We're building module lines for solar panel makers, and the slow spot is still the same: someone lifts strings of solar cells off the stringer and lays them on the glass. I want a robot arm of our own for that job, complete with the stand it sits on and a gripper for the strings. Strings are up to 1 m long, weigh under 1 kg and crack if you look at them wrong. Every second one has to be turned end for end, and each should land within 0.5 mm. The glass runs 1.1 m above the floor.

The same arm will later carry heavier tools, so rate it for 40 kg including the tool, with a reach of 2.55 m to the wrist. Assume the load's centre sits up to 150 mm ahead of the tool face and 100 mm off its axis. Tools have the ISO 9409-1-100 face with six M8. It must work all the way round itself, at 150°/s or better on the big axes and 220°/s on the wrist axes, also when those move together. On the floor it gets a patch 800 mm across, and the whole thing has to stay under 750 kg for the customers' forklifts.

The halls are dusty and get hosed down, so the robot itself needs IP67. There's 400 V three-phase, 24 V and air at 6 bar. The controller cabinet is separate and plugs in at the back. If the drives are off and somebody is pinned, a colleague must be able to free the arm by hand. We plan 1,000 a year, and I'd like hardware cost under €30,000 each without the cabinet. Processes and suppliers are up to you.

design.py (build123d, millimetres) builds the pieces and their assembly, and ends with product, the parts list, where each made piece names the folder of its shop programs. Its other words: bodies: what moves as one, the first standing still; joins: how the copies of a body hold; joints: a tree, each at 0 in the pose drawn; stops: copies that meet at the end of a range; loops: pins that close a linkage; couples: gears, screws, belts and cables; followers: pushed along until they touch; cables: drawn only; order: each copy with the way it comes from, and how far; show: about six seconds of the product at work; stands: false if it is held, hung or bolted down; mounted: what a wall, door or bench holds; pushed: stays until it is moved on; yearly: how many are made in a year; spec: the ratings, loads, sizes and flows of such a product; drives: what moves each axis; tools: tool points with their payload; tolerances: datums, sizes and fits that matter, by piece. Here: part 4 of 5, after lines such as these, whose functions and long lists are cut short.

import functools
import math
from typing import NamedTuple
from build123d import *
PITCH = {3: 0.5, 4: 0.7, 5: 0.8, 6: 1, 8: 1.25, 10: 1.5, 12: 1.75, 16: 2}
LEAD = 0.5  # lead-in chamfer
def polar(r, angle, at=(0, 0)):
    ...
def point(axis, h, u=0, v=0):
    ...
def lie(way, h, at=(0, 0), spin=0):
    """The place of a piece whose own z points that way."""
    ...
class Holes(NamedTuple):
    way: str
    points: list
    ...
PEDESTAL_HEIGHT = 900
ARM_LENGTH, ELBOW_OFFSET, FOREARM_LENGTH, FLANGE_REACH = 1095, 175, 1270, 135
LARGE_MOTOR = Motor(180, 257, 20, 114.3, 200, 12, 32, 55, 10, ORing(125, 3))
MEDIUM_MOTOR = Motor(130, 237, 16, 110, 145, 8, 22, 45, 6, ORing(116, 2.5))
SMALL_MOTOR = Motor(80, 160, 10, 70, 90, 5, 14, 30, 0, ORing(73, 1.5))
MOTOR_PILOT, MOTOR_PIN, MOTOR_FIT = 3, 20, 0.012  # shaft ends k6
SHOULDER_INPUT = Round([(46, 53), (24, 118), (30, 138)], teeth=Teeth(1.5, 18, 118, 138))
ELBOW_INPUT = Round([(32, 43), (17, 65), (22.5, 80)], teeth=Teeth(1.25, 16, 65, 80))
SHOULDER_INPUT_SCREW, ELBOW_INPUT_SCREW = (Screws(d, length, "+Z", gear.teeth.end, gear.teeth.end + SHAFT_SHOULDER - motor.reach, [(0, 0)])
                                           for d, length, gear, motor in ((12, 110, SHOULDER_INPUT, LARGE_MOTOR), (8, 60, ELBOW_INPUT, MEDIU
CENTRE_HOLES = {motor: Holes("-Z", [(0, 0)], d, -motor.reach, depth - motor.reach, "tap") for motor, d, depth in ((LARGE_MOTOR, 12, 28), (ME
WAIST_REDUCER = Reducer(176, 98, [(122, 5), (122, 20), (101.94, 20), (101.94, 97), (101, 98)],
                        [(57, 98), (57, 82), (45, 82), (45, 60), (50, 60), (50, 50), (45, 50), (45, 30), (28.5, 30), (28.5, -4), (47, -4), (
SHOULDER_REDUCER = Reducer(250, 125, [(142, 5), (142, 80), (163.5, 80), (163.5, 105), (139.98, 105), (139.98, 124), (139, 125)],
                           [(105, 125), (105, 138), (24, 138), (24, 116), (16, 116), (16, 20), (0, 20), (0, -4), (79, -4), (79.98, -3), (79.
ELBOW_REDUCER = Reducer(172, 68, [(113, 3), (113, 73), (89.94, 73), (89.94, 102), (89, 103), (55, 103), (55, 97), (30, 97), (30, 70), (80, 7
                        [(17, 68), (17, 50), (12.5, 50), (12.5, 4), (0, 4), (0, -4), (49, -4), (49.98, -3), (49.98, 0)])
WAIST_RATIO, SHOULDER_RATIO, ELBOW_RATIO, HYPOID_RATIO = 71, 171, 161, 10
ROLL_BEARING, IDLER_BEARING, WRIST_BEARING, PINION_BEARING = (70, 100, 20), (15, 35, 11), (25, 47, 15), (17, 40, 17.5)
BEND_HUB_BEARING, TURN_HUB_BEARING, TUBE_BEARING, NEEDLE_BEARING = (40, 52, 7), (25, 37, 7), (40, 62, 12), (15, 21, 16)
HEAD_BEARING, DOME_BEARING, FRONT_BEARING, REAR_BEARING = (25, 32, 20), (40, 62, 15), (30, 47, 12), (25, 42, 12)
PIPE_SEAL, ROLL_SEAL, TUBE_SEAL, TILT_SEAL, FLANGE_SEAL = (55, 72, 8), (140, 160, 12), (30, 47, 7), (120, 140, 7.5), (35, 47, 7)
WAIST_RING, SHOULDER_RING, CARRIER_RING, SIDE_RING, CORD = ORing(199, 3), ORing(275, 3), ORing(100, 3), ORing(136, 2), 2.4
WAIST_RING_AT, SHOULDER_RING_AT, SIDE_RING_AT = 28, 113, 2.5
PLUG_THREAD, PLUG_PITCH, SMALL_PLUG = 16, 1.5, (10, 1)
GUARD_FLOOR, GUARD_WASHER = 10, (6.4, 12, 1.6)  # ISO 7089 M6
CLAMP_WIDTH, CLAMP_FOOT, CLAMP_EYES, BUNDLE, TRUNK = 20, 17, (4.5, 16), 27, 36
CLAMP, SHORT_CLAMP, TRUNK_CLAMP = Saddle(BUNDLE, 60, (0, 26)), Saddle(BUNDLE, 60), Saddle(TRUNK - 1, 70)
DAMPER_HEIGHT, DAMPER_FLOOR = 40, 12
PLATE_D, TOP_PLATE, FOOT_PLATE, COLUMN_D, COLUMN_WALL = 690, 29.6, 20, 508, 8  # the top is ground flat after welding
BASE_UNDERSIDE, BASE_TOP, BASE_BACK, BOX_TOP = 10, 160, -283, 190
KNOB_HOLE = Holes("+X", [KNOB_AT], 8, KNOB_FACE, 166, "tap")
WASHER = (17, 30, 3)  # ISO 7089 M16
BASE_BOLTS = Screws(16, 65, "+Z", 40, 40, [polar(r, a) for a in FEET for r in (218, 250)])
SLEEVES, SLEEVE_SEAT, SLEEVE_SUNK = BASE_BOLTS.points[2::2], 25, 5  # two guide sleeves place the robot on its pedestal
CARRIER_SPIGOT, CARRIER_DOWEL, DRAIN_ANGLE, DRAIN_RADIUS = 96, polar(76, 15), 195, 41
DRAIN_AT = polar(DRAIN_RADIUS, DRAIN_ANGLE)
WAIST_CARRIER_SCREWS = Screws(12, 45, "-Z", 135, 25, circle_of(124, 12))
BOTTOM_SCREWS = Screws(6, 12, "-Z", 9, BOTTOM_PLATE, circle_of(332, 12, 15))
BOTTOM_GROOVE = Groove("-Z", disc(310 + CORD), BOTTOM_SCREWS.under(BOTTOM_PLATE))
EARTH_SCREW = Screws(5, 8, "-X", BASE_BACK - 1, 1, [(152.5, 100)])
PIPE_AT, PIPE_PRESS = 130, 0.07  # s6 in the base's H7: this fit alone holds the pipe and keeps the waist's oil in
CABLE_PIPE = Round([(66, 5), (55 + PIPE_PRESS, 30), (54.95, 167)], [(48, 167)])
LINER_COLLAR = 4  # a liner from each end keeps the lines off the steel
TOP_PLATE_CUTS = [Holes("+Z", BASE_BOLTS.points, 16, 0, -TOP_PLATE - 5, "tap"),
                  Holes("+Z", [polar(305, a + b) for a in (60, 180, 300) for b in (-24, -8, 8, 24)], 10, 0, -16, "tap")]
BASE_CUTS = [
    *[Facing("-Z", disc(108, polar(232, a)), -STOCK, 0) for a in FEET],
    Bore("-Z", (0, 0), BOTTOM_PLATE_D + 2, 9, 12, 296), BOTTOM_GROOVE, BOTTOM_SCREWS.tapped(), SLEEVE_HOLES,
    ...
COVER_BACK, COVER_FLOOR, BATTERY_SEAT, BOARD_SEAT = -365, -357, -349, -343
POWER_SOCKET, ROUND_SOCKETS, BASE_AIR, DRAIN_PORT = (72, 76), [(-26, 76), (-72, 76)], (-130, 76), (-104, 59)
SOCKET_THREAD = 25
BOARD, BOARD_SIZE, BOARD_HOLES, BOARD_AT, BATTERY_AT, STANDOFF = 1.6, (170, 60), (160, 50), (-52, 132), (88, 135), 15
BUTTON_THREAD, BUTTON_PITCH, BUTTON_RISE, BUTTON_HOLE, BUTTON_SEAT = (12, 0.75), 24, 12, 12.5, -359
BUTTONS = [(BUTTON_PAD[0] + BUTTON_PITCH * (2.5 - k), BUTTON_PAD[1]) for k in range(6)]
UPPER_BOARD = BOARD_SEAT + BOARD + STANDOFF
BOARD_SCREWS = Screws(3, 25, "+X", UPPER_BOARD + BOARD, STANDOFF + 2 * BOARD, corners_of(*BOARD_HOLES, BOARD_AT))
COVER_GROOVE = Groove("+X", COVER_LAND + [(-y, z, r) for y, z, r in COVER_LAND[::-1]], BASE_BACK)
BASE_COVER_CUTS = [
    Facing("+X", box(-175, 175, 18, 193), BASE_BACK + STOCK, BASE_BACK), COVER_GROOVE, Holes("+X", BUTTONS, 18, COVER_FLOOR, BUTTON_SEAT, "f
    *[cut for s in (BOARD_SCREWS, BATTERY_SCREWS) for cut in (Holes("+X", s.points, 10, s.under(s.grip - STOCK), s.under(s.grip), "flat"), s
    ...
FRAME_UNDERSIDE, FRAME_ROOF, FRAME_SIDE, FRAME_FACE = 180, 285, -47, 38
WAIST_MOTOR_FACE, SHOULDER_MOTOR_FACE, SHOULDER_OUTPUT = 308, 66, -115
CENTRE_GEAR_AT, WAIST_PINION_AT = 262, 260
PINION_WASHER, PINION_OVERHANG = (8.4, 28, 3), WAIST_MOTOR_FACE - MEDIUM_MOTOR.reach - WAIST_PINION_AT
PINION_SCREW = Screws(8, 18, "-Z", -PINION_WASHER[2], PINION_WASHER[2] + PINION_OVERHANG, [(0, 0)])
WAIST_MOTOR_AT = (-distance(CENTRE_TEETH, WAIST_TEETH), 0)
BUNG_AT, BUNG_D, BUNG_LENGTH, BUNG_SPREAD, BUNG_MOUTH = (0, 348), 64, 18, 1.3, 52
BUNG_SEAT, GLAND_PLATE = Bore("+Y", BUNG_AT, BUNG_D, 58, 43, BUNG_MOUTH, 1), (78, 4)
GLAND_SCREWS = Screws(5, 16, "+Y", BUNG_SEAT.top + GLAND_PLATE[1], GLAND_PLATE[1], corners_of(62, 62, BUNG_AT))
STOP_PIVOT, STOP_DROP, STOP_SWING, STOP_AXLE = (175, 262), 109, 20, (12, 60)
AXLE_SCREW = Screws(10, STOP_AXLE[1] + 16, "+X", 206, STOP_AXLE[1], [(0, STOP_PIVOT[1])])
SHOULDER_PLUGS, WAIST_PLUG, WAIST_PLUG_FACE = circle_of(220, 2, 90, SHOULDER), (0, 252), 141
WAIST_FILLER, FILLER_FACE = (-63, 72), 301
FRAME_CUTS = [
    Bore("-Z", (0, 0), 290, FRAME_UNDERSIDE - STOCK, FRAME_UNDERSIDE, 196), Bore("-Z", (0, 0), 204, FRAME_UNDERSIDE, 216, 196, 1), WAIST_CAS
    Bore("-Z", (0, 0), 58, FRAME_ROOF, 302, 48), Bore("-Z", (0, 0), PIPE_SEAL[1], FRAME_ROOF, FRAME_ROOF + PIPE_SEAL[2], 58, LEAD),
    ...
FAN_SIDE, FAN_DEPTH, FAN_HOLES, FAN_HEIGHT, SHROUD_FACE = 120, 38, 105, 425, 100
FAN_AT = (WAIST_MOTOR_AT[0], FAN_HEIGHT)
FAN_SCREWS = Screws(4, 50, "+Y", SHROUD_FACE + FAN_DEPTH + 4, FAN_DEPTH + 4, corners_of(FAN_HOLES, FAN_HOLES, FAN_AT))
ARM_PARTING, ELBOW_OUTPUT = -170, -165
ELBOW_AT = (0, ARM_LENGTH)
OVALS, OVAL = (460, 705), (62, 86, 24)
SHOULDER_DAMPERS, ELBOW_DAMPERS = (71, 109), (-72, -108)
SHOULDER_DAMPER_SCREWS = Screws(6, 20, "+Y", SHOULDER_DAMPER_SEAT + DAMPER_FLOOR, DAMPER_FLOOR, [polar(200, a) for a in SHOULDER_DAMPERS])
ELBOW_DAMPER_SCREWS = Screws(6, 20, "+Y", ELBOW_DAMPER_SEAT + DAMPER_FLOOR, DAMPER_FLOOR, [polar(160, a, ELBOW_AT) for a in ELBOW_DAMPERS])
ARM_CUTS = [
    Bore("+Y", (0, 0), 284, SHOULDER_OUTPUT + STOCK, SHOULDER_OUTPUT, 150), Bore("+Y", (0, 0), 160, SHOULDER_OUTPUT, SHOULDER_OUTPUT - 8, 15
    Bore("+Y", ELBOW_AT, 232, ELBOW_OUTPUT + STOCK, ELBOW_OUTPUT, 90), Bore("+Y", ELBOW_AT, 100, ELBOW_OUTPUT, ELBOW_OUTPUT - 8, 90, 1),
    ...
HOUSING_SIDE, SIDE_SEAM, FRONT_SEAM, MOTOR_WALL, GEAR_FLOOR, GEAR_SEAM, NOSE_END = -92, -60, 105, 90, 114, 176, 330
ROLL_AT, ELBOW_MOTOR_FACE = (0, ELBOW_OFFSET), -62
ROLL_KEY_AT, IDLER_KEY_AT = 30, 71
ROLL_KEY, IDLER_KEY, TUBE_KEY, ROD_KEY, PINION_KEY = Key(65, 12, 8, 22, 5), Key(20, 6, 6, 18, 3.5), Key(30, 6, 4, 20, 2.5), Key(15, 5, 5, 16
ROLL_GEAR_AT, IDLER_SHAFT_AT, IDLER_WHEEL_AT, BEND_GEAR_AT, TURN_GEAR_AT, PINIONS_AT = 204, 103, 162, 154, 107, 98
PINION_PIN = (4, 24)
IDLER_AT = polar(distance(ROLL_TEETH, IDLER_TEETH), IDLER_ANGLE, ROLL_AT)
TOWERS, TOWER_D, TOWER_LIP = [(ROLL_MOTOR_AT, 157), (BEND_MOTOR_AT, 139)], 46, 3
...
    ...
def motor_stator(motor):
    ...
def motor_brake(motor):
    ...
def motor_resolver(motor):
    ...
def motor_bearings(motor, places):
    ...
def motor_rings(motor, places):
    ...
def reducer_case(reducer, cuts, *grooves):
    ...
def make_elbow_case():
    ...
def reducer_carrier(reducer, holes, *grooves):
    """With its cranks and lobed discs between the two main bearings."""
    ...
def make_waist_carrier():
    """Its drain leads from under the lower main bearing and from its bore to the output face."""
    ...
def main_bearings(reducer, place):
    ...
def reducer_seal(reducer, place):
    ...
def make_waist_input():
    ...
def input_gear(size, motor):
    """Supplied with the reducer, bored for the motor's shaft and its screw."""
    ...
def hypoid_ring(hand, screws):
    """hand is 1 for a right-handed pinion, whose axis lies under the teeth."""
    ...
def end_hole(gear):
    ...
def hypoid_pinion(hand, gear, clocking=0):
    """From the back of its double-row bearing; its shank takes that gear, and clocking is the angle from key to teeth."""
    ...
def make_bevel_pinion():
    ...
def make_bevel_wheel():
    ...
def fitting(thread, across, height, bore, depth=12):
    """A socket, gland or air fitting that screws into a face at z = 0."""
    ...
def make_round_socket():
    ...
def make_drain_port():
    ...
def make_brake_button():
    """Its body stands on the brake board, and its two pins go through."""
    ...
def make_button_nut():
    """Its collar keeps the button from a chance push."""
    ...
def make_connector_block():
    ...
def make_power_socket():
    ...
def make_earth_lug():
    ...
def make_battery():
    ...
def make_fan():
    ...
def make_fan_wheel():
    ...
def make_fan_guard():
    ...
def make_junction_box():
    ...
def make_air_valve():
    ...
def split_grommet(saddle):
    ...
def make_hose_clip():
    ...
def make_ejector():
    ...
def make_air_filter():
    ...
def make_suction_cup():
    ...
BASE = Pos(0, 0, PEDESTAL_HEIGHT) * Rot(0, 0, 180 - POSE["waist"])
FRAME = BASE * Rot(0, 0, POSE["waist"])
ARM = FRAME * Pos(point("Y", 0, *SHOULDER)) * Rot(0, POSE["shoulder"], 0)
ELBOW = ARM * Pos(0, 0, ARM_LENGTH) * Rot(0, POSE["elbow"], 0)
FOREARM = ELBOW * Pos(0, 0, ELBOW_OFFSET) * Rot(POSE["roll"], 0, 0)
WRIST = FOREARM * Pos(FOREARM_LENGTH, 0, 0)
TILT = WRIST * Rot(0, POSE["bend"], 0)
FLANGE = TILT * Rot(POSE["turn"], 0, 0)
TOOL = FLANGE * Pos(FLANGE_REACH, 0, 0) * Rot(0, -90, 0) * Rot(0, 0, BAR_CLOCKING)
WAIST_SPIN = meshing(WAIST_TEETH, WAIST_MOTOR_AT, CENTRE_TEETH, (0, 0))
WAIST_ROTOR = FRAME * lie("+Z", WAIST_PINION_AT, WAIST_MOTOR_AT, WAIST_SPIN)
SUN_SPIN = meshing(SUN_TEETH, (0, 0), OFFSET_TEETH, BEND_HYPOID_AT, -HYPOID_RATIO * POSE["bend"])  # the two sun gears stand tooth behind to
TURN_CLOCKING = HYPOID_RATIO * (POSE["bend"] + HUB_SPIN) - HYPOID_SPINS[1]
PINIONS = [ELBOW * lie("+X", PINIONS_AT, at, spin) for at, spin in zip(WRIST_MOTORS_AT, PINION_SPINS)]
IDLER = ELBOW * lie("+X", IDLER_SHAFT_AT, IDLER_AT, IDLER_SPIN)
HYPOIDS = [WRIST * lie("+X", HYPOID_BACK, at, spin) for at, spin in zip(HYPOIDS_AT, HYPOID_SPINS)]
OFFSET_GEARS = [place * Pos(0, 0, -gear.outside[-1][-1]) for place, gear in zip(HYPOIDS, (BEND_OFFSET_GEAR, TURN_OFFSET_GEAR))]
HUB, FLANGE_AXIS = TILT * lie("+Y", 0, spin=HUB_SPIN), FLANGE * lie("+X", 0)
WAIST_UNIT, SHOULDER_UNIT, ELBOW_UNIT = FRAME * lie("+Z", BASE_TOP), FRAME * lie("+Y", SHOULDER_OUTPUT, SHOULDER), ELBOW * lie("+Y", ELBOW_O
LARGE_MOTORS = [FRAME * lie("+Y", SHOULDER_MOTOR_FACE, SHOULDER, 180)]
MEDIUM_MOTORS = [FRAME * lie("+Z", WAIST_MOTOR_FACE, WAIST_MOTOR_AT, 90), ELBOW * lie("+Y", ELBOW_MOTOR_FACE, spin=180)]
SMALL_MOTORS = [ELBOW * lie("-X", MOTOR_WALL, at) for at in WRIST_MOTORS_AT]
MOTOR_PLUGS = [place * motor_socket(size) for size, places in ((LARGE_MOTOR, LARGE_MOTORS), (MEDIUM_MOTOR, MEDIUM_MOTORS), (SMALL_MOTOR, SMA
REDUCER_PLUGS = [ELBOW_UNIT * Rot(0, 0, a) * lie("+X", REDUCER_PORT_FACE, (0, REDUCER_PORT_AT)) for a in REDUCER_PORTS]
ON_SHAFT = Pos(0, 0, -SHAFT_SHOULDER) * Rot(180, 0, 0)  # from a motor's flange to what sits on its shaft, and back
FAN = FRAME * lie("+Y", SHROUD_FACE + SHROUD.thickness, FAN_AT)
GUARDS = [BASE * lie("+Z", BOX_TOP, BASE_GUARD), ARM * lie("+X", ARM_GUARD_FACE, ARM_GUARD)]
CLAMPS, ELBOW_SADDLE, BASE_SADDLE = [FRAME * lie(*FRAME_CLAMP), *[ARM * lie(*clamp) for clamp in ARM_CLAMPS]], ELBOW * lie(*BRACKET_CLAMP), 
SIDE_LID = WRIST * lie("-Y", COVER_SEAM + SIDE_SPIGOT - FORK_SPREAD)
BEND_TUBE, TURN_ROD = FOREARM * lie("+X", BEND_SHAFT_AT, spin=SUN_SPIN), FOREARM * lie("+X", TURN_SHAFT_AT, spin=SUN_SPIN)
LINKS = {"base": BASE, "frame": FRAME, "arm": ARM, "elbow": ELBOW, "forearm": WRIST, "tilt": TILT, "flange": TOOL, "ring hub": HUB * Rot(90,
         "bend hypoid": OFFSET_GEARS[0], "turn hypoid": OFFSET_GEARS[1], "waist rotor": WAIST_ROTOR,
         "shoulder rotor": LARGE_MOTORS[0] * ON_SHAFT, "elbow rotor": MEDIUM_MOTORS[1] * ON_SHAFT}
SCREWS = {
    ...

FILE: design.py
    "Forearm screw": ("forearm", FOREARM_SCREWS.own("-X", FOREARM_SCREWS.seat - FOREARM_LENGTH)),
    "Wrist screw": ("forearm", WRIST_SCREWS), "Wrist side screw": ("forearm", WRIST_SIDE_SCREWS),
    "Side cover screw": ("forearm", SIDE_COVER_SCREWS), "Wrist clip screw": ("forearm", WRIST_CLIP_SCREWS),
    "Bend ring screw": ("tilt", BEND_RING_SCREWS), "Turn ring screw": ("ring hub", TURN_RING_SCREWS),
    "Retainer screw": ("forearm", RETAINER_SCREWS), "Bend end screw": ("bend hypoid", END_SCREW), "Turn end screw": ("turn hypoid", END_SCREW),
    "Pinion screw": ("waist rotor", PINION_SCREW), "Shoulder input screw": ("shoulder rotor", SHOULDER_INPUT_SCREW), "Elbow input screw": ("elbow rotor", ELBOW_INPUT_SCREW),
    "Adapter screw": ("flange", ADAPTER_SCREWS), "Bar screw": ("flange", BAR_SCREWS), "Stem screw": ("flange", STEM_SCREWS), "Post screw": ("flange", POST_SCREWS),
    "Plate screw": ("flange", PLATE_SCREWS), "Unit screw": ("flange", UNIT_SCREWS)}

# name: catalogue name, sizes, and for each: its place, its shaft, its housing
BEARINGS = {
    "Roll bearing": ("taper roller bearing 32914", ROLL_BEARING, [(ELBOW * lie("+X", x, ROLL_AT), "Spindle-1", "Gear cover-1") for x in ROLL_BEARINGS_AT]),
    "Shaft bearing": ("ball bearing 6202", IDLER_BEARING, [
        (ELBOW * lie("+X", IDLER_BEARINGS_AT[0], IDLER_AT), "Idler shaft-1", "Elbow housing-1"),
        (ELBOW * lie("+X", IDLER_BEARINGS_AT[1], IDLER_AT), "Idler shaft-1", "Gear cover-1")]),
    "Bend gear bearing": ("ball bearing 61808", BEND_HUB_BEARING, [(FOREARM * lie("+X", SPINDLE_AT), "Bend gear-1", "Spindle-1")]),
    "Turn gear bearing": ("ball bearing 61805", TURN_HUB_BEARING, [
        (ELBOW * lie("+X", TURN_GEAR_AT, ROLL_AT), "Turn gear-1", "Elbow housing-1"), (WRIST * lie("+X", BULKHEAD), "Turn sun gear-1", "Wrist fork-1")]),
    "Tube bearing": ("ball bearing 61908", TUBE_BEARING, [(FOREARM * lie("-X", FOREARM_END), "Bend sun gear-1", "Forearm-1")]),
    "Pinion bearing": ("double-row angular-contact bearing 3203", PINION_BEARING,
                       [(HYPOIDS[0], "Bend hypoid pinion-1", "Wrist fork-1"), (HYPOIDS[1], "Turn hypoid pinion-1", "Wrist fork-1")]),
    "Wrist bearing": ("taper roller bearing 32005", WRIST_BEARING, [
        (WRIST * lie("+Y", TRUNNION_BEARING_AT), "Trunnion-1", "Side cover-1"), *[(TILT * lie("+Y", y), "Bevel pinion-1", "Tilt housing-1") for y in SHANK_BEARINGS_AT]]),
    "Dome bearing": ("taper roller bearing 32908", DOME_BEARING, [(WRIST * lie("+Y", DOME_BEARING_AT), "Ring hub-1", "Wrist fork-1")]),
    "Front bearing": ("taper roller bearing 32906", FRONT_BEARING, [(TILT * lie("+X", FRONT_BEARING_AT), "Tool flange-1", "Tilt housing-1")]),
    "Rear bearing": ("taper roller bearing 32905", REAR_BEARING, [(TILT * lie("+X", REAR_BEARING_AT), "Tool flange-1", "Tilt housing-1")])}


def screwed(name):
    link, screws = SCREWS[name]
    return [LINKS[link] * place * screw(screws.d, screws.length) for place in screws.places()]


def rings(name, shape):
    _, size, seats = BEARINGS[name]
    return [place * shape(*size) for place, *_ in seats]


def beside(way, h, centre, at):
    """The place of a diamond pin that clocks a piece about that centre."""
    return lie(way, h, at, math.degrees(math.atan2(at[1] - centre[1], at[0] - centre[0])))


def at_each(places, piece):
    return [place * piece for place in places]


if __name__ == "__main__":
    assembly = Compound(children=[
        BASE * Pos(0, 0, -PEDESTAL_HEIGHT) * make_pedestal_foot(),  # Pedestal foot-1
        BASE * Pos(0, 0, FOOT_PLATE - PEDESTAL_HEIGHT) * make_pedestal_column(),  # Pedestal column-1
        BASE * make_pedestal_top(),  # Pedestal top-1
        *at_each([BASE * lie("+Z", -SLEEVE_SUNK, at) for at in SLEEVES], make_guide_sleeve()),  # Guide sleeve
        BASE * make_base(),  # Base-1
        BASE * lie("+X", KNOB_HOLE.top, *KNOB_HOLE.points) * make_vent_knob(),  # Vent knob-1
        *at_each([BASE * p for p in BASE_BOLTS.places(WASHER[2])], ring(*WASHER[:2], 0, WASHER[2])),  # Base washer
        BASE * Pos(0, 0, BOTTOM_SCREWS.seat) * make_bottom_plate(),  # Bottom plate-1
        BASE * Pos(0, 0, PIPE_AT) * make_cable_pipe(),  # Cable pipe-1

        *at_each([BASE * lie("+Z", PIPE_AT - LINER_COLLAR), BASE * lie("-Z", PIPE_AT + CABLE_PIPE.inside[0][1] + LINER_COLLAR)], make_pipe_liner()),  # Pipe liner
        BASE_SADDLE * make_base_clamp(),  # Base clamp-1
        BASE_SADDLE * split_grommet(TRUNK_CLAMP),  # Base grommet-1
        BASE * make_base_cover(),  # Base cover-1
        BASE * lie("+X", BOARD_SEAT, BOARD_AT) * make_brake_board(),  # Brake board-1
        *at_each([BASE * lie("-X", COVER_BACK, at) for at in BUTTONS], make_brake_button()),  # Brake button
        *at_each([BASE * lie("-X", COVER_BACK, at) for at in BUTTONS], make_button_nut()),  # Button nut
        *at_each([BASE * lie("-X", UPPER_BOARD, at) for at in BOARD_SCREWS.points], ring(3.2, 6, 0, STANDOFF)),  # Board spacer
        BASE * lie("+X", UPPER_BOARD, BOARD_AT) * make_measuring_board(),  # Measuring board-1
        BASE * lie("-Z", WAIST_CARRIER_SCREWS.seat, DRAIN_AT) * fitting(SMALL_PLUG[0], 15, 16, 6),  # Drain fitting-1
        BASE * lie("-X", COVER_BACK, DRAIN_PORT) * make_drain_port(),  # Drain port-1
        BASE * lie("+X", BATTERY_SEAT, BATTERY_AT) * make_battery(),  # Battery-1
        BASE * lie("-X", COVER_BACK, POWER_SOCKET) * make_power_socket(),  # Power socket-1
        *at_each([*[BASE * lie("-X", COVER_BACK, at) for at in ROUND_SOCKETS], ELBOW * lie("+X", PANEL_SCREWS.seat, ELBOW_SOCKET)], make_round_socket()),  # Round socket
        *at_each([BASE * lie("-X", COVER_BACK, BASE_AIR), ELBOW * lie("+X", PANEL_SCREWS.seat, ELBOW_AIR)], fitting(PLUG_THREAD, 24, 22, 10.2)),  # Air port
        BASE * lie("+X", EARTH_SCREW.seat, *EARTH_SCREW.points) * make_earth_lug(),  # Earth lug-1
        *at_each(GUARDS, make_seat_cover()),  # Seat cover
        *at_each([place * Pos(0, 0, GUARD_FLOOR) for place in GUARDS], ring(*GUARD_WASHER[:2], 0, GUARD_WASHER[2])),  # Cover washer

        BASE * lie("+Z", BASE_TOP) * make_waist_carrier(),  # Waist reducer carrier-1
        WAIST_UNIT * reducer_case(WAIST_REDUCER, WAIST_CASE_HOLES, WAIST_RING.in_spigot(WAIST_RING_AT)),  # Waist reducer case-1
        *main_bearings(WAIST_REDUCER, WAIST_UNIT),  # Waist main bearing
        reducer_seal(WAIST_REDUCER, WAIST_UNIT),  # Waist seal-1
        WAIST_UNIT * make_waist_input(),  # Waist reducer input-1
        FRAME * lie("+Z", CENTRE_GEAR_AT) * make_centre_gear(),  # Centre gear-1
        WAIST_ROTOR * make_waist_pinion(),  # Waist pinion-1
        WAIST_ROTOR * Pos(0, 0, PINION_SCREW.seat) * ring(*PINION_WASHER[:2], 0, PINION_WASHER[2]),  # Pinion washer-1
        FRAME * make_frame(),  # Frame-1
        FRAME * lie("+Y", WAIST_PLUG_FACE, WAIST_PLUG) * make_oil_plug(),  # Level plug-1
        FRAME * lie("-Z", FRAME_ROOF + PIPE_SEAL[2]) * lip_seal(*PIPE_SEAL),  # Pipe seal-1
        FRAME * Pos(STOP_PIVOT[0], 0, STOP_PIVOT[1] - STOP_DROP) * make_stop_pin(),  # Stop pin-1
        FRAME * AXLE_SCREW.places()[0] * make_stop_axle(),  # Stop axle-1
        FRAME * lie("+Y", FRAME_FACE, spin=-90) * make_cable_guide(),  # Cable guide-1
        FRAME * lie("+Y", BUNG_SEAT.floor, BUNG_AT) * make_harness_bung(),  # Harness bung-1
        FRAME * lie("-Y", GLAND_SCREWS.seat) * make_gland_plate(),  # Gland plate-1
        FRAME * lie("+Y", SHROUD_FACE, FAN_AT) * make_fan_shroud(),  # Fan shroud-1
        FAN * make_fan(),  # Fan-1
        FAN * make_fan_wheel(),  # Fan wheel-1
        FAN * Pos(0, 0, FAN_DEPTH) * make_fan_guard(),  # Fan guard-1
        *at_each([FRAME * lie("-Y", SHROUD_FACE, at) for at in FAN_SCREWS.points], nylon_nut(FAN_SCREWS.d)),  # Fan nut

        ARM * lie("+Y", SHOULDER_OUTPUT) * reducer_carrier(SHOULDER_REDUCER, SHOULDER_CARRIER_HOLES),  # Shoulder reducer carrier-1
        SHOULDER_UNIT * reducer_case(SHOULDER_REDUCER, SHOULDER_CASE_HOLES, SHOULDER_RING.in_spigot(SHOULDER_RING_AT)),  # Shoulder reducer case-1
        *main_bearings(SHOULDER_REDUCER, SHOULDER_UNIT),  # Shoulder main bearing
        reducer_seal(SHOULDER_REDUCER, SHOULDER_UNIT),  # Shoulder seal-1
        LARGE_MOTORS[0] * ON_SHAFT * input_gear(SHOULDER_INPUT, LARGE_MOTOR),  # Shoulder reducer input-1
        ARM * make_lower_arm(),  # Lower arm-1
        *at_each([ARM * oval_place(z) for z in OVALS], make_oval_cover()),  # Oval cover
        *at_each([ARM * lie("+Y", screws.under(DAMPER_FLOOR), at, -90 - a) for screws, angles in ((SHOULDER_DAMPER_SCREWS, SHOULDER_DAMPERS), (ELBOW_DAMPER_SCREWS, ELBOW_DAMPERS))
                  for at, a in zip(screws.points, angles)], make_damper()),  # Damper
        *at_each(CLAMPS, make_cable_clamp()),  # Cable clamp
        ELBOW_SADDLE * make_bracket_clamp(),  # Bracket clamp-1
        *at_each([*CLAMPS, ELBOW_SADDLE], split_grommet(CLAMP)),  # Grommet

        ARM * lie("+Y", ELBOW_OUTPUT, ELBOW_AT) * reducer_carrier(ELBOW_REDUCER, ELBOW_CARRIER_HOLES),  # Elbow reducer carrier-1
        ELBOW_UNIT * make_elbow_case(),  # Elbow reducer case-1
        *at_each(REDUCER_PLUGS, screw_plug(SMALL_PLUG[0], 8, 14, 3)),  # Reducer plug
        *main_bearings(ELBOW_REDUCER, ELBOW_UNIT),  # Elbow main bearing
        reducer_seal(ELBOW_REDUCER, ELBOW_UNIT),  # Elbow seal-1
        MEDIUM_MOTORS[1] * ON_SHAFT * input_gear(ELBOW_INPUT, MEDIUM_MOTOR),  # Elbow reducer input-1
        ELBOW * make_elbow_housing(),  # Elbow housing-1
        ELBOW * make_elbow_hood(),  # Elbow hood-1
        ELBOW * lie("-Y", SIDE_SEAM + GASKET) * make_side_gasket(),  # Side gasket-1
        ELBOW * lie("+X", FRONT_SEAM - GASKET) * make_front_gasket(),  # Front gasket-1
        *at_each([ELBOW * p for s in (HOOD_SCREWS, HOOD_BACK_SCREWS) for p in s.places(HOOD_WASHER[2])], ring(*HOOD_WASHER[:2], 0, HOOD_WASHER[2])),  # Hood washer
        ELBOW * make_gear_cover(),  # Gear cover-1
        ELBOW * lie("+X", PANEL_FACE) * make_elbow_panel(),  # Elbow panel-1
        ELBOW * lie("+X", PANEL_SCREWS.seat, GLAND_AT) * fitting(GLAND_THREAD, 46, 18, 29),  # Harness gland-1
        ELBOW * lie("+X", BRACKET_FACE) * make_harness_bracket(),  # Harness bracket-1
        *at_each([*[FRAME * lie("+Y", SHOULDER_MOTOR_FACE - 1, at) for at in SHOULDER_PLUGS],
                  *[ELBOW * lie("+X", GEAR_PLUG_FACE, at) for at in GEAR_PLUGS], WRIST * lie("+Y", CLIP_PAD - 2, WRIST_PLUG),
                  FRAME * lie("+Z", FILLER_FACE, WAIST_FILLER)], make_oil_plug()),  # Oil plug
        *at_each([ELBOW * lie("+X", GEAR_SEAM - 12, GEAR_DOWELS[0]), WRIST * lie("+X", WRIST_SEAM - 12, WRIST_DOWELS[0]), TOOL * lie("+Z", -14, ADAPTER_DOWEL)], pin(*DOWEL)),  # Dowel
        *at_each([ELBOW * beside("+X", GEAR_SEAM - 12, *GEAR_DOWELS), WRIST * beside("+X", WRIST_SEAM - 12, *WRIST_DOWELS),
                  BASE * beside("+Z", BASE_TOP - 12, (0, 0), CARRIER_DOWEL)], make_diamond_pin()),  # Diamond pin

        *at_each(LARGE_MOTORS, motor_case(LARGE_MOTOR)),  # Large motor case
        *at_each(LARGE_MOTORS, motor_stator(LARGE_MOTOR)),  # Large motor stator
        *at_each(LARGE_MOTORS, motor_brake(LARGE_MOTOR)),  # Large motor brake
        *at_each(LARGE_MOTORS, motor_resolver(LARGE_MOTOR)),  # Large motor resolver
        *motor_bearings(LARGE_MOTOR, LARGE_MOTORS),  # Large motor bearing
        *at_each(MEDIUM_MOTORS, motor_case(MEDIUM_MOTOR)),  # Medium motor case
        *at_each(MEDIUM_MOTORS, motor_stator(MEDIUM_MOTOR)),  # Medium motor stator
        *at_each(MEDIUM_MOTORS, motor_brake(MEDIUM_MOTOR)),  # Medium motor brake
        *at_each(MEDIUM_MOTORS, motor_resolver(MEDIUM_MOTOR)),  # Medium motor resolver
        *motor_bearings(MEDIUM_MOTOR, MEDIUM_MOTORS),  # Medium motor bearing
        *at_each(SMALL_MOTORS, motor_case(SMALL_MOTOR)),  # Small motor case
        *at_each(SMALL_MOTORS, motor_stator(SMALL_MOTOR)),  # Small motor stator
        *at_each(SMALL_MOTORS, motor_brake(SMALL_MOTOR)),  # Small motor brake
        *at_each(SMALL_MOTORS, motor_resolver(SMALL_MOTOR)),  # Small motor resolver
        *motor_bearings(SMALL_MOTOR, SMALL_MOTORS),  # Small motor bearing
        *at_each(LARGE_MOTORS, motor_rotor(LARGE_MOTOR)),  # Large motor rotor
        *at_each([FRAME * lie("+Z", WAIST_MOTOR_FACE, WAIST_MOTOR_AT, WAIST_SPIN), MEDIUM_MOTORS[1]], motor_rotor(MEDIUM_MOTOR)),  # Medium motor rotor
        *at_each([place * ON_SHAFT for place in PINIONS], motor_rotor(SMALL_MOTOR)),  # Small motor rotor
        *at_each(MOTOR_PLUGS, make_motor_plug()),  # Motor plug
        ELBOW * lie("+X", BLOCK_SCREWS.seat) * make_connector_block(),  # Connector block-1

        PINIONS[0] * make_roll_pinion(),  # Roll pinion-1
        PINIONS[1] * make_bend_pinion(),  # Bend pinion-1
        PINIONS[2] * make_turn_pinion(),  # Turn pinion-1
        *at_each([place * lie("+X", -PINION_PIN[1] / 2, (0, MOTOR_WALL + MOTOR_PIN - PINIONS_AT)) for place in PINIONS], pin(*PINION_PIN)),  # Pinion pin
        IDLER * make_idler_shaft(),  # Idler shaft-1
        IDLER * Pos(0, 0, IDLER_WHEEL_AT - IDLER_SHAFT_AT) * make_idler_wheel(),  # Idler wheel-1
        IDLER * Pos(IDLER_KEY.floor, 0, IDLER_KEY_AT) * key(IDLER_KEY),  # Idler key-1
        *at_each([*[ELBOW * lie("-X", x, at) for at, x in TOWERS], *[WRIST * lie("-X", HEAD_SEAT[1], at) for at in HYPOIDS_AT]], needle_bearing(*HEAD_BEARING)),  # Head bearing
        FOREARM * lie("+X", ROLL_GEAR_AT) * make_roll_gear(),  # Roll gear-1
        FOREARM * lie("+X", SPINDLE_AT) * make_spindle(),  # Spindle-1
        FOREARM * lie("+X", SPINDLE_AT) * Pos(ROLL_KEY.floor, 0, ROLL_KEY_AT) * key(ROLL_KEY),  # Roll key-1
        FOREARM * lie("+X", ROLL_GEAR_AT - ROLL_NUT[3]) * lock_nut(*ROLL_NUT),  # Roll nut-1
        ELBOW * lie("-X", NOSE_END, ROLL_AT) * lip_seal(*ROLL_SEAL),  # Roll seal-1
        FOREARM * make_forearm(),  # Forearm-1
        FOREARM * lie("+X", BEND_GEAR_AT, spin=SUN_SPIN) * make_bend_gear(),  # Bend gear-1
        FOREARM * lie("+X", TURN_GEAR_AT, spin=SUN_SPIN) * make_turn_gear(),  # Turn gear-1
        BEND_TUBE * make_bend_shaft(),  # Bend shaft-1
        TURN_ROD * make_turn_shaft(),  # Turn shaft-1
        *at_each([BEND_TUBE * Pos(TUBE_KEY.floor, 0, z) for z in BEND_SHAFT_KEYS], key(TUBE_KEY)),  # Tube key
        *at_each([*[TURN_ROD * Pos(ROD_KEY.floor, 0, z) for z in TURN_SHAFT_KEYS], *[place * Pos(PINION_KEY.floor, 0, 11) for place in OFFSET_GEARS]], key(ROD_KEY)),  # Shaft key
        *at_each([BEND_TUBE * Pos(0, 0, z) for z in (LEAD, BEND_SHAFT_LENGTH - NEEDLE_BEARING[2] - LEAD)],
                 ring(NEEDLE_BEARING[0] + 0.05, NEEDLE_BEARING[1] + 0.05, 0, NEEDLE_BEARING[2])),  # Needle bearing
        *at_each([FOREARM * lie("+X", TUBE_SEALS_AT[0]), FOREARM * lie("-X", TUBE_SEALS_AT[1] + TUBE_SEAL[2])], lip_seal(*TUBE_SEAL)),  # Tube seal
        FOREARM * lie("+X", BEND_SUN_AT, spin=SUN_SPIN) * make_bend_sun(),  # Bend sun gear-1
        WRIST * lie("+X", BULKHEAD - TURN_SUN.outside[-2][-1], spin=SUN_SPIN) * make_turn_sun(),  # Turn sun gear-1

        WRIST * make_wrist_fork(),  # Wrist fork-1
        *at_each([WRIST * p for s in (WRIST_SCREWS, WRIST_SIDE_SCREWS) for p in s.places(WRIST_WASHER[2])], ring(*WRIST_WASHER[:2], 0, WRIST_WASHER[2])),  # Wrist washer
        OFFSET_GEARS[0] * make_bend_offset_gear(),  # Bend offset gear-1
        OFFSET_GEARS[1] * make_turn_offset_gear(),  # Turn offset gear-1
        HYPOIDS[0] * hypoid_pinion(-1, BEND_OFFSET_GEAR),  # Bend hypoid pinion-1
        HYPOIDS[1] * hypoid_pinion(1, TURN_OFFSET_GEAR, TURN_CLOCKING),  # Turn hypoid pinion-1
        *at_each([WRIST * lie("+X", RETAINER_SCREWS.seat, at, a + 180) for at, a in zip(HYPOIDS_AT, HYPOID_ANGLES)], make_retainer()),  # Retainer
        *at_each([place * Pos(0, 0, END_SCREW.seat) for place in OFFSET_GEARS], make_end_washer()),  # End washer
        *at_each([place * Pos(0, 0, PINION_BEARING[2]) for place in HYPOIDS], shim(*PINION_SHIM)),  # Pinion shim
        TILT * lie("-Y", -RING_SEAT) * hypoid_ring(-1, BEND_RING_SCREWS),  # Bend hypoid ring-1
        HUB * Pos(0, 0, RING_SEAT) * hypoid_ring(1, TURN_RING_SCREWS),  # Turn hypoid ring-1
        *at_each([TILT * lie("+Y", -RING_SEAT), HUB * Pos(0, 0, RING_SEAT + RING_WEB)], make_ring_shim()),  # Ring shim
        HUB * Pos(0, 0, RING_SEAT) * make_ring_hub(),  # Ring hub-1
        HUB * make_bevel_pinion(),  # Bevel pinion-1
        HUB * Pos(0, 0, DOME_BEARING_AT + DOME_BEARING[2]) * lock_nut(*FLANGE_NUT),  # Hub nut-1
        *at_each([HUB * lie("-Z", SHANK_BEARINGS_AT[0]), HUB * lie("+Z", SHANK_BEARINGS_AT[1] + WRIST_BEARING[2])], shim(*GEAR_SHIM)),  # Gear shim
        *at_each([HUB * lie("-Z", SHANK_BEARINGS_AT[1]), FLANGE_AXIS * lie("-Z", -WHEEL_HUB[1]), FLANGE_AXIS * lie("+Z", -WHEEL_HUB[0])], make_spacer()),  # Spacer
        *at_each([HUB * Pos(BEVEL_KEY.floor, 0, SHANK_KEY_AT), FLANGE_AXIS * Pos(BEVEL_KEY.floor, 0, WHEEL_KEY_AT)], key(BEVEL_KEY)),  # Bevel key
        TILT * lie("+Y", -TILT_END) * make_tilt_housing(),  # Tilt housing-1
        TILT * lie("-Y", TRUNNION_AT) * make_trunnion(),  # Trunnion-1
        *at_each([WRIST * lie("-Y", -FORK_GAP), WRIST * lie("+Y", FORK_GAP)], lip_seal(*TILT_SEAL)),  # Tilt seal
        SIDE_LID * make_side_cover(),  # Side cover-1
        WRIST * lie("-Y", TRUNNION_BEARING_AT) * shim(*SHIM),  # Shim-1
        WRIST * lie("+Y", DOME_TOP - DOME_CAP.outside[-1][1]) * make_dome_cap(),  # Dome cap-1
        FLANGE * lie("+X", FLANGE_SHAFT_AT) * make_tool_flange(),  # Tool flange-1
        FLANGE * lie("-X", 0) * make_bevel_wheel(),  # Bevel wheel-1
        FLANGE * lie("+X", REAR_BEARING_AT - FLANGE_NUT[3]) * lock_nut(*FLANGE_NUT),  # Flange nut-1
        TILT * lie("-X", 54) * lip_seal(*FLANGE_SEAL),  # Flange seal-1
        TILT * lie("+X", FLANGE_SHAFT_AT - 2.5) * make_flange_cap(),  # Flange cap-1

        ELBOW * lie("+Y", DRESS_FACE, spin=-90) * make_dress_bracket(),  # Dress bracket-1
        ELBOW * lie("+Y", DRESS_OUT, JUNCTION_AT) * make_junction_box(),  # Junction box-1
        ELBOW * lie("+Y", DRESS_OUT, VALVE_AT) * make_air_valve(),  # Air valve-1
        *at_each([ELBOW * lie("+Y", DRESS_OUT, DRESS_CLIP_AT, 90), WRIST * lie("+Y", CLIP_PAD, WRIST_CLIP_AT, 90)], make_hose_clip()),  # Hose clip
        TOOL * Pos(0, 0, BAR_TOP) * make_adapter(),  # Adapter-1
        TOOL * Pos(0, 0, BAR_MIDDLE) * make_gripper_bar(),  # Gripper bar-1
        *at_each([TOOL * Pos(x, y, PLATE_TOP) for x, y in PLATE_SCREWS.points], make_post()),  # Post
        *at_each([TOOL * lie("-Y", POST_SCREWS.under(POST_SCREWS.grip), at) for at in POST_SCREWS.points], nylon_nut(POST_SCREWS.d)),  # Post nut
        *at_each([TOOL * Pos(x, 0, PLATE_SCREWS.seat) for x in PLATES], make_backing_plate()),  # Backing plate
        *at_each([TOOL * Pos(x, 0, CUP_TOP) for x in CUPS], make_cup_stem()),  # Cup stem
        *at_each([TOOL * Pos(x, 0, CUP_TOP) for x in CUPS], make_suction_cup()),  # Suction cup
        *at_each([TOOL * lie("+Y", STEM_FLAT, (x, CUP_TOP + STEM_PORT)) for x in CUPS], fitting(5, 9, 12, 2.5, 5)),  # Stem fitting
        TOOL * Pos(EJECTOR_AT, 0, BAR_TOP) * make_ejector(),  # Ejector-1
        TOOL * Pos(FILTER_AT, 0, BAR_TOP) * make_air_filter(),  # Air filter-1

        *motor_rings(LARGE_MOTOR, LARGE_MOTORS),  # Large O-ring
        *motor_rings(MEDIUM_MOTOR, MEDIUM_MOTORS),  # Medium O-ring
        *motor_rings(SMALL_MOTOR, SMALL_MOTORS),  # Small O-ring
        BASE * Pos(0, 0, BASE_TOP + CARRIER_RING.deep / 2) * o_ring(CARRIER_RING),  # Carrier O-ring-1
        WAIST_UNIT * Pos(0, 0, WAIST_RING_AT) * o_ring(WAIST_RING),  # Waist O-ring-1
        SHOULDER_UNIT * Pos(0, 0, SHOULDER_RING_AT) * o_ring(SHOULDER_RING),  # Shoulder O-ring-1
        SIDE_LID * Pos(0, 0, SIDE_RING_AT + SIDE_RING.wide / 2) * o_ring(SIDE_RING),  # Side O-ring-1
        ELBOW * laid_ring(GEAR_GROOVE),  # Elbow O-ring-1
        ELBOW * laid_ring(PANEL_GROOVE),  # Panel O-ring-1
        ELBOW * laid_ring(CASE_GROOVE),  # Case O-ring-1

        BASE * laid_ring(COVER_GROOVE),  # Cover O-ring-1
        BASE * laid_ring(BOTTOM_GROOVE),  # Bottom O-ring-1
        FOREARM * laid_ring(WRIST_GROOVE),  # Wrist O-ring-1
        FOREARM * laid_ring(ROOT_GROOVES[0]),  # Inner root O-ring-1
        FOREARM * laid_ring(ROOT_GROOVES[1]),  # Outer root O-ring-1

        *rings("Roll bearing", inner_ring),  # Roll bearing inner
        *rings("Roll bearing", outer_ring),  # Roll bearing outer
        *rings("Shaft bearing", inner_ring),  # Shaft bearing inner
        *rings("Shaft bearing", outer_ring),  # Shaft bearing outer
        *rings("Bend gear bearing", inner_ring),  # Bend gear bearing inner
        *rings("Bend gear bearing", outer_ring),  # Bend gear bearing outer
        *rings("Turn gear bearing", inner_ring),  # Turn gear bearing inner
        *rings("Turn gear bearing", outer_ring),  # Turn gear bearing outer
        *rings("Tube bearing", inner_ring),  # Tube bearing inner
        *rings("Tube bearing", outer_ring),  # Tube bearing outer
        *rings("Pinion bearing", inner_ring),  # Pinion bearing inner
        *rings("Pinion bearing", outer_ring),  # Pinion bearing outer
        *rings("Wrist bearing", inner_ring),  # Wrist bearing inner
        *rings("Wrist bearing", outer_ring),  # Wrist bearing outer
        *rings("Dome bearing", inner_ring),  # Dome bearing inner
        *rings("Dome bearing", outer_ring),  # Dome bearing outer
        *rings("Front bearing", inner_ring),  # Front bearing inner
        *rings("Front bearing", outer_ring),  # Front bearing outer
        *rings("Rear bearing", inner_ring),  # Rear bearing inner
        *rings("Rear bearing", outer_ring),  # Rear bearing outer

        *screwed("Base bolt"),  # Base bolt
        *screwed("Waist carrier screw"),  # Waist carrier screw
        *screwed("Bottom screw"),  # Bottom screw
        *screwed("Base cover screw"),  # Base cover screw
        *screwed("Base guard screw"),  # Base guard screw
        *screwed("Board screw"),  # Board screw
        *screwed("Battery screw"),  # Battery screw
        *screwed("Socket screw"),  # Socket screw
        *screwed("Earth screw"),  # Earth screw
        *screwed("Base clamp screw"),  # Base clamp screw
        *screwed("Gland screw"),  # Gland screw
        *screwed("Waist case screw"),  # Waist case screw
        *screwed("Waist motor screw"),  # Waist motor screw
        *screwed("Centre gear screw"),  # Centre gear screw
        *screwed("Shoulder case screw"),  # Shoulder case screw
        *screwed("Shoulder motor screw"),  # Shoulder motor screw
        *screwed("Frame clamp screw"),  # Frame clamp screw
        *screwed("Fan screw"),  # Fan screw
        *screwed("Shroud screw"),  # Shroud screw
        *screwed("Guide screw"),  # Guide screw
        *screwed("Drum screw"),  # Drum screw
        *screwed("Waist plug screw"),  # Waist plug screw
        *screwed("Shoulder plug screw"),  # Shoulder plug screw
        *screwed("Elbow plug screw"),  # Elbow plug screw
        *screwed("Wrist plug screw"),  # Wrist plug screw
        *screwed("Block screw"),  # Block screw
        *screwed("Shoulder screw"),  # Shoulder screw
        *screwed("Elbow screw"),  # Elbow screw
        *screwed("Shoulder damper screw"),  # Shoulder damper screw
        *screwed("Elbow damper screw"),  # Elbow damper screw
        *screwed("Low clamp screw"),  # Low clamp screw
        *screwed("High clamp screw"),  # High clamp screw
        *screwed("Arm guard screw"),  # Arm guard screw
        *screwed("Elbow case screw"),  # Elbow case screw
        *screwed("Elbow motor screw"),  # Elbow motor screw
        *screwed("Wrist motor screw"),  # Wrist motor screw
        *screwed("Gear cover screw"),  # Gear cover screw
        *screwed("Hood screw"),  # Hood screw
        *screwed("Hood back screw"),  # Hood back screw
        *screwed("Panel screw"),  # Panel screw
        *screwed("Bracket screw"),  # Bracket screw
        *screwed("Bracket clamp screw"),  # Bracket clamp screw
        *screwed("Dress screw"),  # Dress screw
        *screwed("Junction screw"),  # Junction screw
        *screwed("Valve screw"),  # Valve screw
        *screwed("Dress clip screw"),  # Dress clip screw
        *screwed("Forearm screw"),  # Forearm screw
        *screwed("Wrist screw"),  # Wrist screw
        *screwed("Wrist side screw"),  # Wrist side screw
        *screwed("Side cover screw"),  # Side cover screw
        *screwed("Wrist clip screw"),  # Wrist clip screw
        *screwed("Bend ring screw"),  # Bend ring screw
        *screwed("Turn ring screw"),  # Turn ring screw
        *screwed("Retainer screw"),  # Retainer screw
        *screwed("Bend end screw"),  # Bend end screw
        *screwed("Turn end screw"),  # Turn end screw
        *screwed("Pinion screw"),  # Pinion screw
        *screwed("Shoulder input screw"),  # Shoulder input screw
        *screwed("Elbow input screw"),  # Elbow input screw
        *screwed("Adapter screw"),  # Adapter screw
        *screwed("Bar screw"),  # Bar screw
        *screwed("Stem screw"),  # Stem screw
        *screwed("Post screw"),  # Post screw
        *screwed("Plate screw"),  # Plate screw
        *screwed("Unit screw"),  # Unit screw
    ])


# ---------------------------------------------------------------- Pieces

WHITE, BLACK, STEEL = "#f1f1ef paint", "black paint", "steel"
IRON, CAST_ALLOY, ALLOY, GEAR_STEEL, SHAFT_STEEL, MILD = "ductile iron", "aluminium A356", "aluminium 6061-T6", "case-hardening steel 16MnCr5", "alloy steel 42CrMo4", "mild steel S235"


def thread(d, pitch, start, end, male=False):
    return {"male": male, "d": d, "pitch": pitch, "from": list(start), "to": list(end)}


def threads(cuts):
    return [thread(c.d, c.pitch, point(c.way, c.top, *at), point(c.way, c.floor, *at)) for c in cuts if isinstance(c, Holes) and c.kind == "tap" for at in c.points]


def made(name, material, finish, cuts=(), more=()):
    listed = threads(cuts) + list(more)
    return {name: {"folder": name.lower().replace(" ", "_"), "material": material, "finish": finish, **({"threads": listed} if listed else {})}}


def bought(name, grams, finish=STEEL, material=STEEL, listed=()):
    return {"bought": name, "grams": grams, "finish": finish, "material": material, **({"threads": list(listed)} if listed else {})}


def screwed_in(name, grams, d, pitch, depth=12, finish="nickel", material="brass"):
    return bought(name, grams, finish, material, [thread(d, pitch, (0, 0, 0), (0, 0, -depth), True)])


def seal(size, grams):
    return bought("lip seal {} x {} x {} NBR".format(*size), grams, "black rubber", "rubber NBR")


def motor_pieces(size, name, kg, holes, shaft_holes=()):
    return {f"{size} motor case": bought(name, 360 * kg, WHITE, "aluminium", threads(holes)), f"{size} motor stator": bought(name, 280 * kg, "copper"),
            f"{size} motor rotor": bought(name, 220 * kg, listed=threads(shaft_holes)), f"{size} motor brake": bought(name, 100 * kg, "blackened steel"),
            f"{size} motor resolver": bought(name, 16 * kg, "brass"), f"{size} motor bearing": bought(name, 12 * kg)}


def reducer_pieces(joint, name, grams, carrier, case, input_holes=(), ports=()):
    return {f"{joint} reducer carrier": bought(name, grams[0], listed=threads([carrier])), f"{joint} reducer case": bought(name, grams[1], WHITE, listed=[*threads(case), *ports]),
            f"{joint} main bearing": bought(name, grams[2]), f"{joint} seal": bought(name, 70, "black rubber", "rubber FKM"),
            f"{joint} reducer input": bought(name, grams[3], listed=threads(input_holes))}


PANEL_TAPS = [Holes("+Z", [at], d, PANEL_THICKNESS, 0, "tap", 1.5) for at, d in ((GLAND_AT, GLAND_THREAD), (ELBOW_AIR, PLUG_THREAD), (ELBOW_SOCKET, SOCKET_THREAD))]
BRACKET_TAPS = [Holes("+Z", BRACKET_CLAMP_SCREWS.points, 6, BRACKET_THICKNESS, 0, "tap")]
DRESS_TAPS = [Holes("+Z", [(z, x) for x, z in s.points], s.d, DRESS.thickness, 0, "tap") for s in (JUNCTION_SCREWS, VALVE_SCREWS, DRESS_CLIP_SCREWS)]
SPINDLE_THREAD, FLANGE_THREAD = (*ROLL_NUT[:2], 14.5), (*FLANGE_NUT[:2], 7.2)
PAINTED_OVER = [f"{name} screw" for name in ("Shoulder motor", "Shoulder case", "Shoulder", "Elbow", "Elbow case", "Gear cover", "Side cover")]

PIECES = {
    **made("Pedestal foot", MILD, WHITE), **made("Pedestal column", MILD, WHITE), **made("Pedestal top", MILD, WHITE, TOP_PLATE_CUTS),
    **made("Base", IRON, WHITE, [*BASE_CUTS, KNOB_HOLE]), **made("Bottom plate", MILD, "zinc steel"), **made("Cable pipe", "steel C45", "blackened steel"),
    **made("Base cover", CAST_ALLOY, BLACK, BASE_COVER_CUTS), **made("Measuring board", "FR4", "green plastic"), **made("Brake board", "FR4", "green plastic"),
    **made("Guide sleeve", "steel C45", STEEL), **made("Cable guide", "steel DC01", "zinc steel"),
    **made("Seat cover", "ABS", "#3a3c40 plastic"), **made("Frame", IRON, WHITE, FRAME_CUTS), **made("Stop pin", SHAFT_STEEL, "zinc steel"),
    **made("Fan shroud", "steel DC01", BLACK), **made("Lower arm", IRON, WHITE, ARM_CUTS), **made("Oval cover", "rubber NBR", "black rubber"),
    **made("Damper", "rubber NBR", "#f4f2e8 plastic"),
    **made("Cable clamp", "steel DC01", "zinc steel"), **made("Elbow housing", CAST_ALLOY, WHITE, HOUSING_CUTS), **made("Elbow hood", "PC-ABS V0", "#f1f1ef plastic"),
    **made("Gear cover", CAST_ALLOY, WHITE, GEAR_COVER_CUTS), **made("Elbow panel", MILD, WHITE, PANEL_TAPS), **made("Harness bracket", MILD, "zinc steel", BRACKET_TAPS),
    **{name: piece for gear in ("Centre gear", "Roll pinion", "Bend pinion", "Turn pinion", "Idler shaft", "Idler wheel", "Roll gear", "Bend gear", "Turn gear",
                                "Bend sun gear", "Turn sun gear", "Bend offset gear", "Turn offset gear") for name, piece in made(gear, GEAR_STEEL, STEEL).items()},
    **made("Waist pinion", GEAR_STEEL, STEEL),
    **made("Spindle", SHAFT_STEEL, STEEL, more=[thread(*SPINDLE_THREAD[:2], (0, 0, 0), (0, 0, SPINDLE_THREAD[2]), True)]),
    **made("Forearm", CAST_ALLOY, WHITE, FOREARM_CUTS), **made("Bend shaft", "hardened shaft steel", STEEL), **made("Turn shaft", "hardened shaft steel", STEEL),
    **made("Wrist fork", CAST_ALLOY, WHITE, FORK_CUTS), **made("Ring hub", SHAFT_STEEL, STEEL, RING_HUB.cuts), **made("Tilt housing", IRON, WHITE, TILT_CUTS),
    **made("Retainer", SHAFT_STEEL, STEEL), **made("End washer", "steel C45", STEEL), **made("Spacer", "steel C45", STEEL),
    **made("Ring shim", "steel DC01", STEEL), **made("Pipe liner", "acetal (POM)", "white plastic"), **made("Harness bung", "rubber NBR", "black rubber"),
    **made("Gland plate", MILD, "zinc steel"), **made("Base clamp", "steel DC01", "zinc steel"), **made("Bracket clamp", "steel DC01", "zinc steel"),
    **made("Side gasket", "foam", "#b4b6b8 plastic"), **made("Front gasket", "foam", "#b4b6b8 plastic"),  # self-adhesive closed-cell EPDM
    **made("Trunnion", SHAFT_STEEL, STEEL), **made("Side cover", ALLOY, WHITE), **made("Dome cap", ALLOY, WHITE),
    **made("Tool flange", SHAFT_STEEL, "nickel", TOOL_FLANGE.cuts, [thread(*FLANGE_THREAD[:2], (0, 0, 0), (0, 0, FLANGE_THREAD[2]), True)]),
    **made("Dress bracket", "stainless steel 304", "stainless steel", DRESS_TAPS), **made("Adapter", ALLOY, "aluminium", ADAPTER.cuts),
    **made("Gripper bar", "aluminium 6063-T6", "aluminium"), **made("Post", ALLOY, "aluminium", POST_CUTS), **made("Backing plate", "acetal (POM)", "white plastic"),
    **made("Cup stem", ALLOY, "#35302f paint", CUP_STEM.cuts),

    **motor_pieces("Large", "AC servo motor, 180 flange, 400 V 5 kW, 24 Nm, 5000 rpm at most, with shaft seal, 24 V brake and resolver", 25, [socket_holes(LARGE_MOTOR)], [CENTRE_HOLES[LARGE_MOTOR]]),
    **motor_pieces("Medium", "AC servo motor, 130 flange, 400 V 3 kW, 9.5 Nm, 5000 rpm at most, with shaft seal, 24 V brake and resolver", 13, [socket_holes(MEDIUM_MOTOR), SHROUD_HOLES], [CENTRE_HOLES[MEDIUM_MOTOR]]),
    **motor_pieces("Small", "AC servo motor, 80 flange, 400 V 1 kW, 3.2 Nm, 5000 rpm at most, with shaft seal, 24 V brake and resolver", 3.3, [socket_holes(SMALL_MOTOR)]),
    **reducer_pieces("Waist", f"hollow cycloidal reducer {WAIST_RATIO}:1, 1200 Nm, on taper roller bearings for a tilting moment of 7 kNm, 15 kNm at most",
                     (12000, 4600, 1200, 2400), WAIST_CARRIER_HOLES, WAIST_CASE_HOLES, [WAIST_INPUT_HOLES]),
    **reducer_pieces("Shoulder", f"cycloidal reducer {SHOULDER_RATIO}:1, 3300 Nm", (38000, 11000, 980, 680), SHOULDER_CARRIER_HOLES, SHOULDER_CASE_HOLES),
    **reducer_pieces("Elbow", f"cycloidal reducer {ELBOW_RATIO}:1, 1250 Nm, filled, with motor flange", (10000, 10000, 660, 220), ELBOW_CARRIER_HOLES, ELBOW_CASE_HOLES,
                     ports=[thread(*SMALL_PLUG, *[(*polar(r, a), REDUCER_PORT_AT) for r in (REDUCER_PORT[1].top, REDUCER_PORT[1].floor)]) for a in REDUCER_PORTS]),
    **{f"{joint} hypoid {part}": bought(f"hypoid gear set {HYPOID_RATIO}:1, hardened and lapped, {hand} hand", grams, listed=threads(holes))
       for joint, hand, gear in (("Bend", "left", BEND_OFFSET_GEAR), ("Turn", "right", TURN_OFFSET_GEAR))
       for part, grams, holes in (("ring", 860, []), ("pinion", 370, [end_hole(gear)]))},
    "Bevel pinion": bought(f"hardened and lapped bevel pinion with shank, module {BEVEL_MODULE}, {BEVEL_PINION} teeth", 380,
                           listed=[thread(*FLANGE_NUT[:2], *[(0, 0, z) for z in SHANK_THREAD], True)]),
    "Bevel wheel": bought(f"hardened and lapped bevel gear, module {BEVEL_MODULE}, {BEVEL_WHEEL} teeth", 340),
    **{f"{name} {part}": bought(title, round(0.0022 * (size[1] ** 2 - size[0] ** 2) * size[2])) for name, (title, size, _) in BEARINGS.items() for part in ("inner", "outer")},
    "Needle bearing": bought("sealed drawn-cup needle bearing HK1516-2RS", 15), "Head bearing": bought("drawn-cup needle bearing HK2520", 33),
    "Pipe seal": seal(PIPE_SEAL, 18), "Roll seal": seal(ROLL_SEAL, 70), "Tube seal": seal(TUBE_SEAL, 10), "Tilt seal": seal(TILT_SEAL, 50), "Flange seal": seal(FLANGE_SEAL, 8),
    **{f"{name} O-ring": {"bought": f"ORING {size.bore}x{size.cord}", "material": "rubber NBR"} for name, size in (
        ("Large", LARGE_MOTOR.seal), ("Medium", MEDIUM_MOTOR.seal), ("Small", SMALL_MOTOR.seal), ("Carrier", CARRIER_RING), ("Waist", WAIST_RING), ("Shoulder", SHOULDER_RING), ("Side", SIDE_RING))},
    "Elbow O-ring": bought(f"O-ring 270 x {CORD} NBR", 5, "black rubber", "rubber NBR"), "Wrist O-ring": bought(f"O-ring 137 x {CORD} NBR", 3, "black rubber", "rubber NBR"),
    "Inner root O-ring": bought(f"O-ring 99 x {CORD} NBR", 2, "black rubber", "rubber NBR"), "Outer root O-ring": bought(f"O-ring 130 x {CORD} NBR", 3, "black rubber", "rubber NBR"),
    **{f"{name} O-ring": bought(f"O-ring {bore} x {CORD} NBR", grams, "black rubber", "rubber NBR") for name, bore, grams in (
        ("Panel", 114, 2), ("Case", 187, 3), ("Cover", 290, 5), ("Bottom", 310, 5))},
    "Grommet": bought(f"split cable grommet {BUNDLE}", 16, "black rubber", "rubber NBR"),
    "Base grommet": bought(f"split cable grommet {TRUNK_CLAMP.bundle}", 24, "black rubber", "rubber NBR"),
    **{name: bought("shim DIN 988 {} x {} x {}".format(*size), grams) for name, size, grams in (("Shim", SHIM, 3), ("Gear shim", GEAR_SHIM, 3.7), ("Pinion shim", PINION_SHIM, 1.8))},
    "Earth lug": bought("ring terminal M5, 4 mm2, for the earth wire", 1.4, "copper", "copper"),
    "Stop axle": bought("shoulder screw ISO 7379 {} x {}".format(*STOP_AXLE), 78,
                        listed=[thread(AXLE_SCREW.d, PITCH[AXLE_SCREW.d], (0, 0, -AXLE_SCREW.grip), (0, 0, -AXLE_SCREW.length), True)]),
    "Flange cap": bought("sealing cap VK 42 x 5 NBR", 8, "black rubber", "rubber NBR"),
    "Oil plug": screwed_in("magnetic screw plug DIN 908 M16 x 1.5 with sealing ring", 25, PLUG_THREAD, PLUG_PITCH, finish="zinc steel", material=STEEL),
    "Level plug": screwed_in("screw plug DIN 908 M16 x 1.5 with sealing ring", 25, PLUG_THREAD, PLUG_PITCH, finish="blackened steel", material=STEEL),
    "Reducer plug": screwed_in("screw plug DIN 908 M10 x 1 with sealing ring", 7, *SMALL_PLUG, 8, "zinc steel", STEEL),
    "Drain fitting": screwed_in("hose fitting M10 x 1 with sealing ring", 14, *SMALL_PLUG), "Drain port": screwed_in("bulkhead hose fitting M10 x 1 with sealing ring and cap", 24, *SMALL_PLUG),
    "Brake button": bought("push button with solder pins, M12 bush and sealing ring, momentary, IP67, 24 V 5 A", 12, "nickel", "brass",
                           [thread(*BUTTON_THREAD, (0, 0, 3.5), (0, 0, COVER_BACK - BUTTON_SEAT), True)]),
    "Button nut": bought("collar nut M12 x 0.75", 5, BLACK, "brass", [thread(*BUTTON_THREAD, (0, 0, 0), (0, 0, 5))]),
    "Board spacer": bought(f"spacer sleeve 3.2 x 6 x {STANDOFF}", 2.5, "nickel", "brass"),
    "Motor plug": bought("keyed motor plug with gasket and two cable glands, 500 V 40 A", 60, "nickel", "aluminium"),
    "Connector block": bought("modular connector block with keyed plugs, 500 V, 4 pins of 40 A, 20 of 16 A and 24 for signals", 170, "grey plastic", "PC"),
    "Vent knob": screwed_in("membrane breather M8, IP67", 15, KNOB_HOLE.d, KNOB_HOLE.pitch, 16, "black plastic", "PA6"),
    "Roll nut": bought("lock nut KM12", 170, listed=[thread(*ROLL_NUT[:2], (0, 0, 0), (0, 0, ROLL_NUT[3]))]),
    **{name: bought("lock nut KM4", 19, listed=[thread(*FLANGE_NUT[:2], (0, 0, 0), (0, 0, FLANGE_NUT[3]))]) for name in ("Flange nut", "Hub nut")},
    **{name: bought(f"parallel key DIN 6885 {k.width} x {k.height} x {k.length}", round(0.0075 * k.width * k.height * k.length))
       for name, k in (("Roll key", ROLL_KEY), ("Idler key", IDLER_KEY), ("Tube key", TUBE_KEY), ("Shaft key", ROD_KEY), ("Bevel key", BEVEL_KEY))},
    **{name: {"bought": "ISO2338 {}x{}".format(*size)} for name, size in (("Dowel", DOWEL), ("Pinion pin", PINION_PIN))},
    # Screws are of class 12.9, zinc-flake coated; they, the breather and the slotted nuts go in with thread locker
    **{name: {"bought": f"ISO4762 M{s.d}x{s.length}", "finish": WHITE if name in PAINTED_OVER else "zinc steel"} for name, (_, s) in SCREWS.items()},
    "Base washer": {"bought": "ISO7089 M16"}, "Cover washer": {"bought": "ISO7089 M6"}, "Hood washer": {"bought": "NYLON M5"},
    "Wrist washer": bought("conical spring washer DIN 6796 {} x {} x {}".format(*WRIST_WASHER), 3, "zinc steel"),
    "Post nut": {"bought": "ISO10511 M6"}, "Fan nut": {"bought": "ISO10511 M4"},
    "Diamond pin": bought("diamond locating pin {} x {}, hardened, shank p6, head e6".format(*DOWEL), 8),
    "Pinion washer": bought("shaft end washer {} x {} x {}, hardened".format(*PINION_WASHER), 13),
    "Battery": bought("lithium back-up battery pack 7.2 V with protection and keyed plug", 110, "blue plastic", "ABS"),
    "Power socket": bought("modular bulkhead socket, size 16 B, 500 V, 9 pins of 40 A, 32 of 10 A and earth, keyed, with flange gasket, IP67", 280, "grey paint", "aluminium"),
    "Round socket": screwed_in("round panel socket M25, 19 pins, keyed, with sealing ring, IP67", 60, SOCKET_THREAD, 1.5),
    "Air port": screwed_in("bulkhead air fitting M16 x 1.5 with sealing ring", 30, PLUG_THREAD, 1.5),
    "Harness gland": screwed_in("multi-cable gland M36 x 1.5 with sealing ring, IP67", 90, GLAND_THREAD, 1.5),
    "Stem fitting": screwed_in("barbed air fitting M5", 3, 5, 0.8, 5),
    "Fan": bought("axial fan with motor, 120 x 38, 24 V 8 W, IP67", 190, "black plastic", "PBT"), "Fan wheel": bought("axial fan with motor, 120 x 38, 24 V 8 W, IP67", 100, "black plastic", "PBT"),
    "Fan guard": bought("wire finger guard 120", 40, "chrome"), "Junction box": bought("junction box 104 x 104 x 50 with terminals", 220, "#dfe3e4 plastic", "PC"),
    "Air valve": bought("solenoid valve 3/2, 24 V 2 W, 10 bar", 130, "aluminium", "aluminium"), "Hose clip": bought("conduit clip, size 29", 30, "black plastic", "PA6"),
    "Ejector": bought("vacuum ejector with six ports, vacuum regulator and vacuum switch 24 V", 180, "aluminium", "aluminium", threads([UNIT_HOLE])),
    "Air filter": bought("exhaust filter block", 110, "aluminium", "aluminium", threads([UNIT_HOLE])),
    "Suction cup": bought("bellows suction cup 40", 5, "black rubber", "silicone")}


# ---------------------------------------------------------------- Bodies, joints and drives

def one(*names):
    return [f"{name}-1" for name in names]


def some(name, *numbers):
    return [f"{name}-{k}" for k in numbers]


def first(name, count):
    return some(name, *range(1, count + 1))


def every(*screws):
    return [copy for name in screws for copy in first(name, len(SCREWS[name][1].points))]


def motor(size, k):
    """The parts of one motor that stand still."""
    return [f"{size} motor {part}-{k}" for part in ("case", "stator", "brake", "resolver")] + some(f"{size} motor bearing", 2 * k - 1, 2 * k)


def reducer(joint):
    """The parts of one reducer that turn with its case."""
    return one(f"{joint} reducer case", f"{joint} seal") + first(f"{joint} main bearing", 2)


def bearing(name, *numbers):
    return some(f"{name} inner", *numbers) + some(f"{name} outer", *numbers)


def spot(place, *at):
    return [round(v, 4) for v in (place * Pos(*at)).position]


def heading(place, *way):
    return [round(v, 6) for v in (place * Pos(*way)).position - place.position]


BODIES = {
    "base": one("Pedestal foot", "Base"),
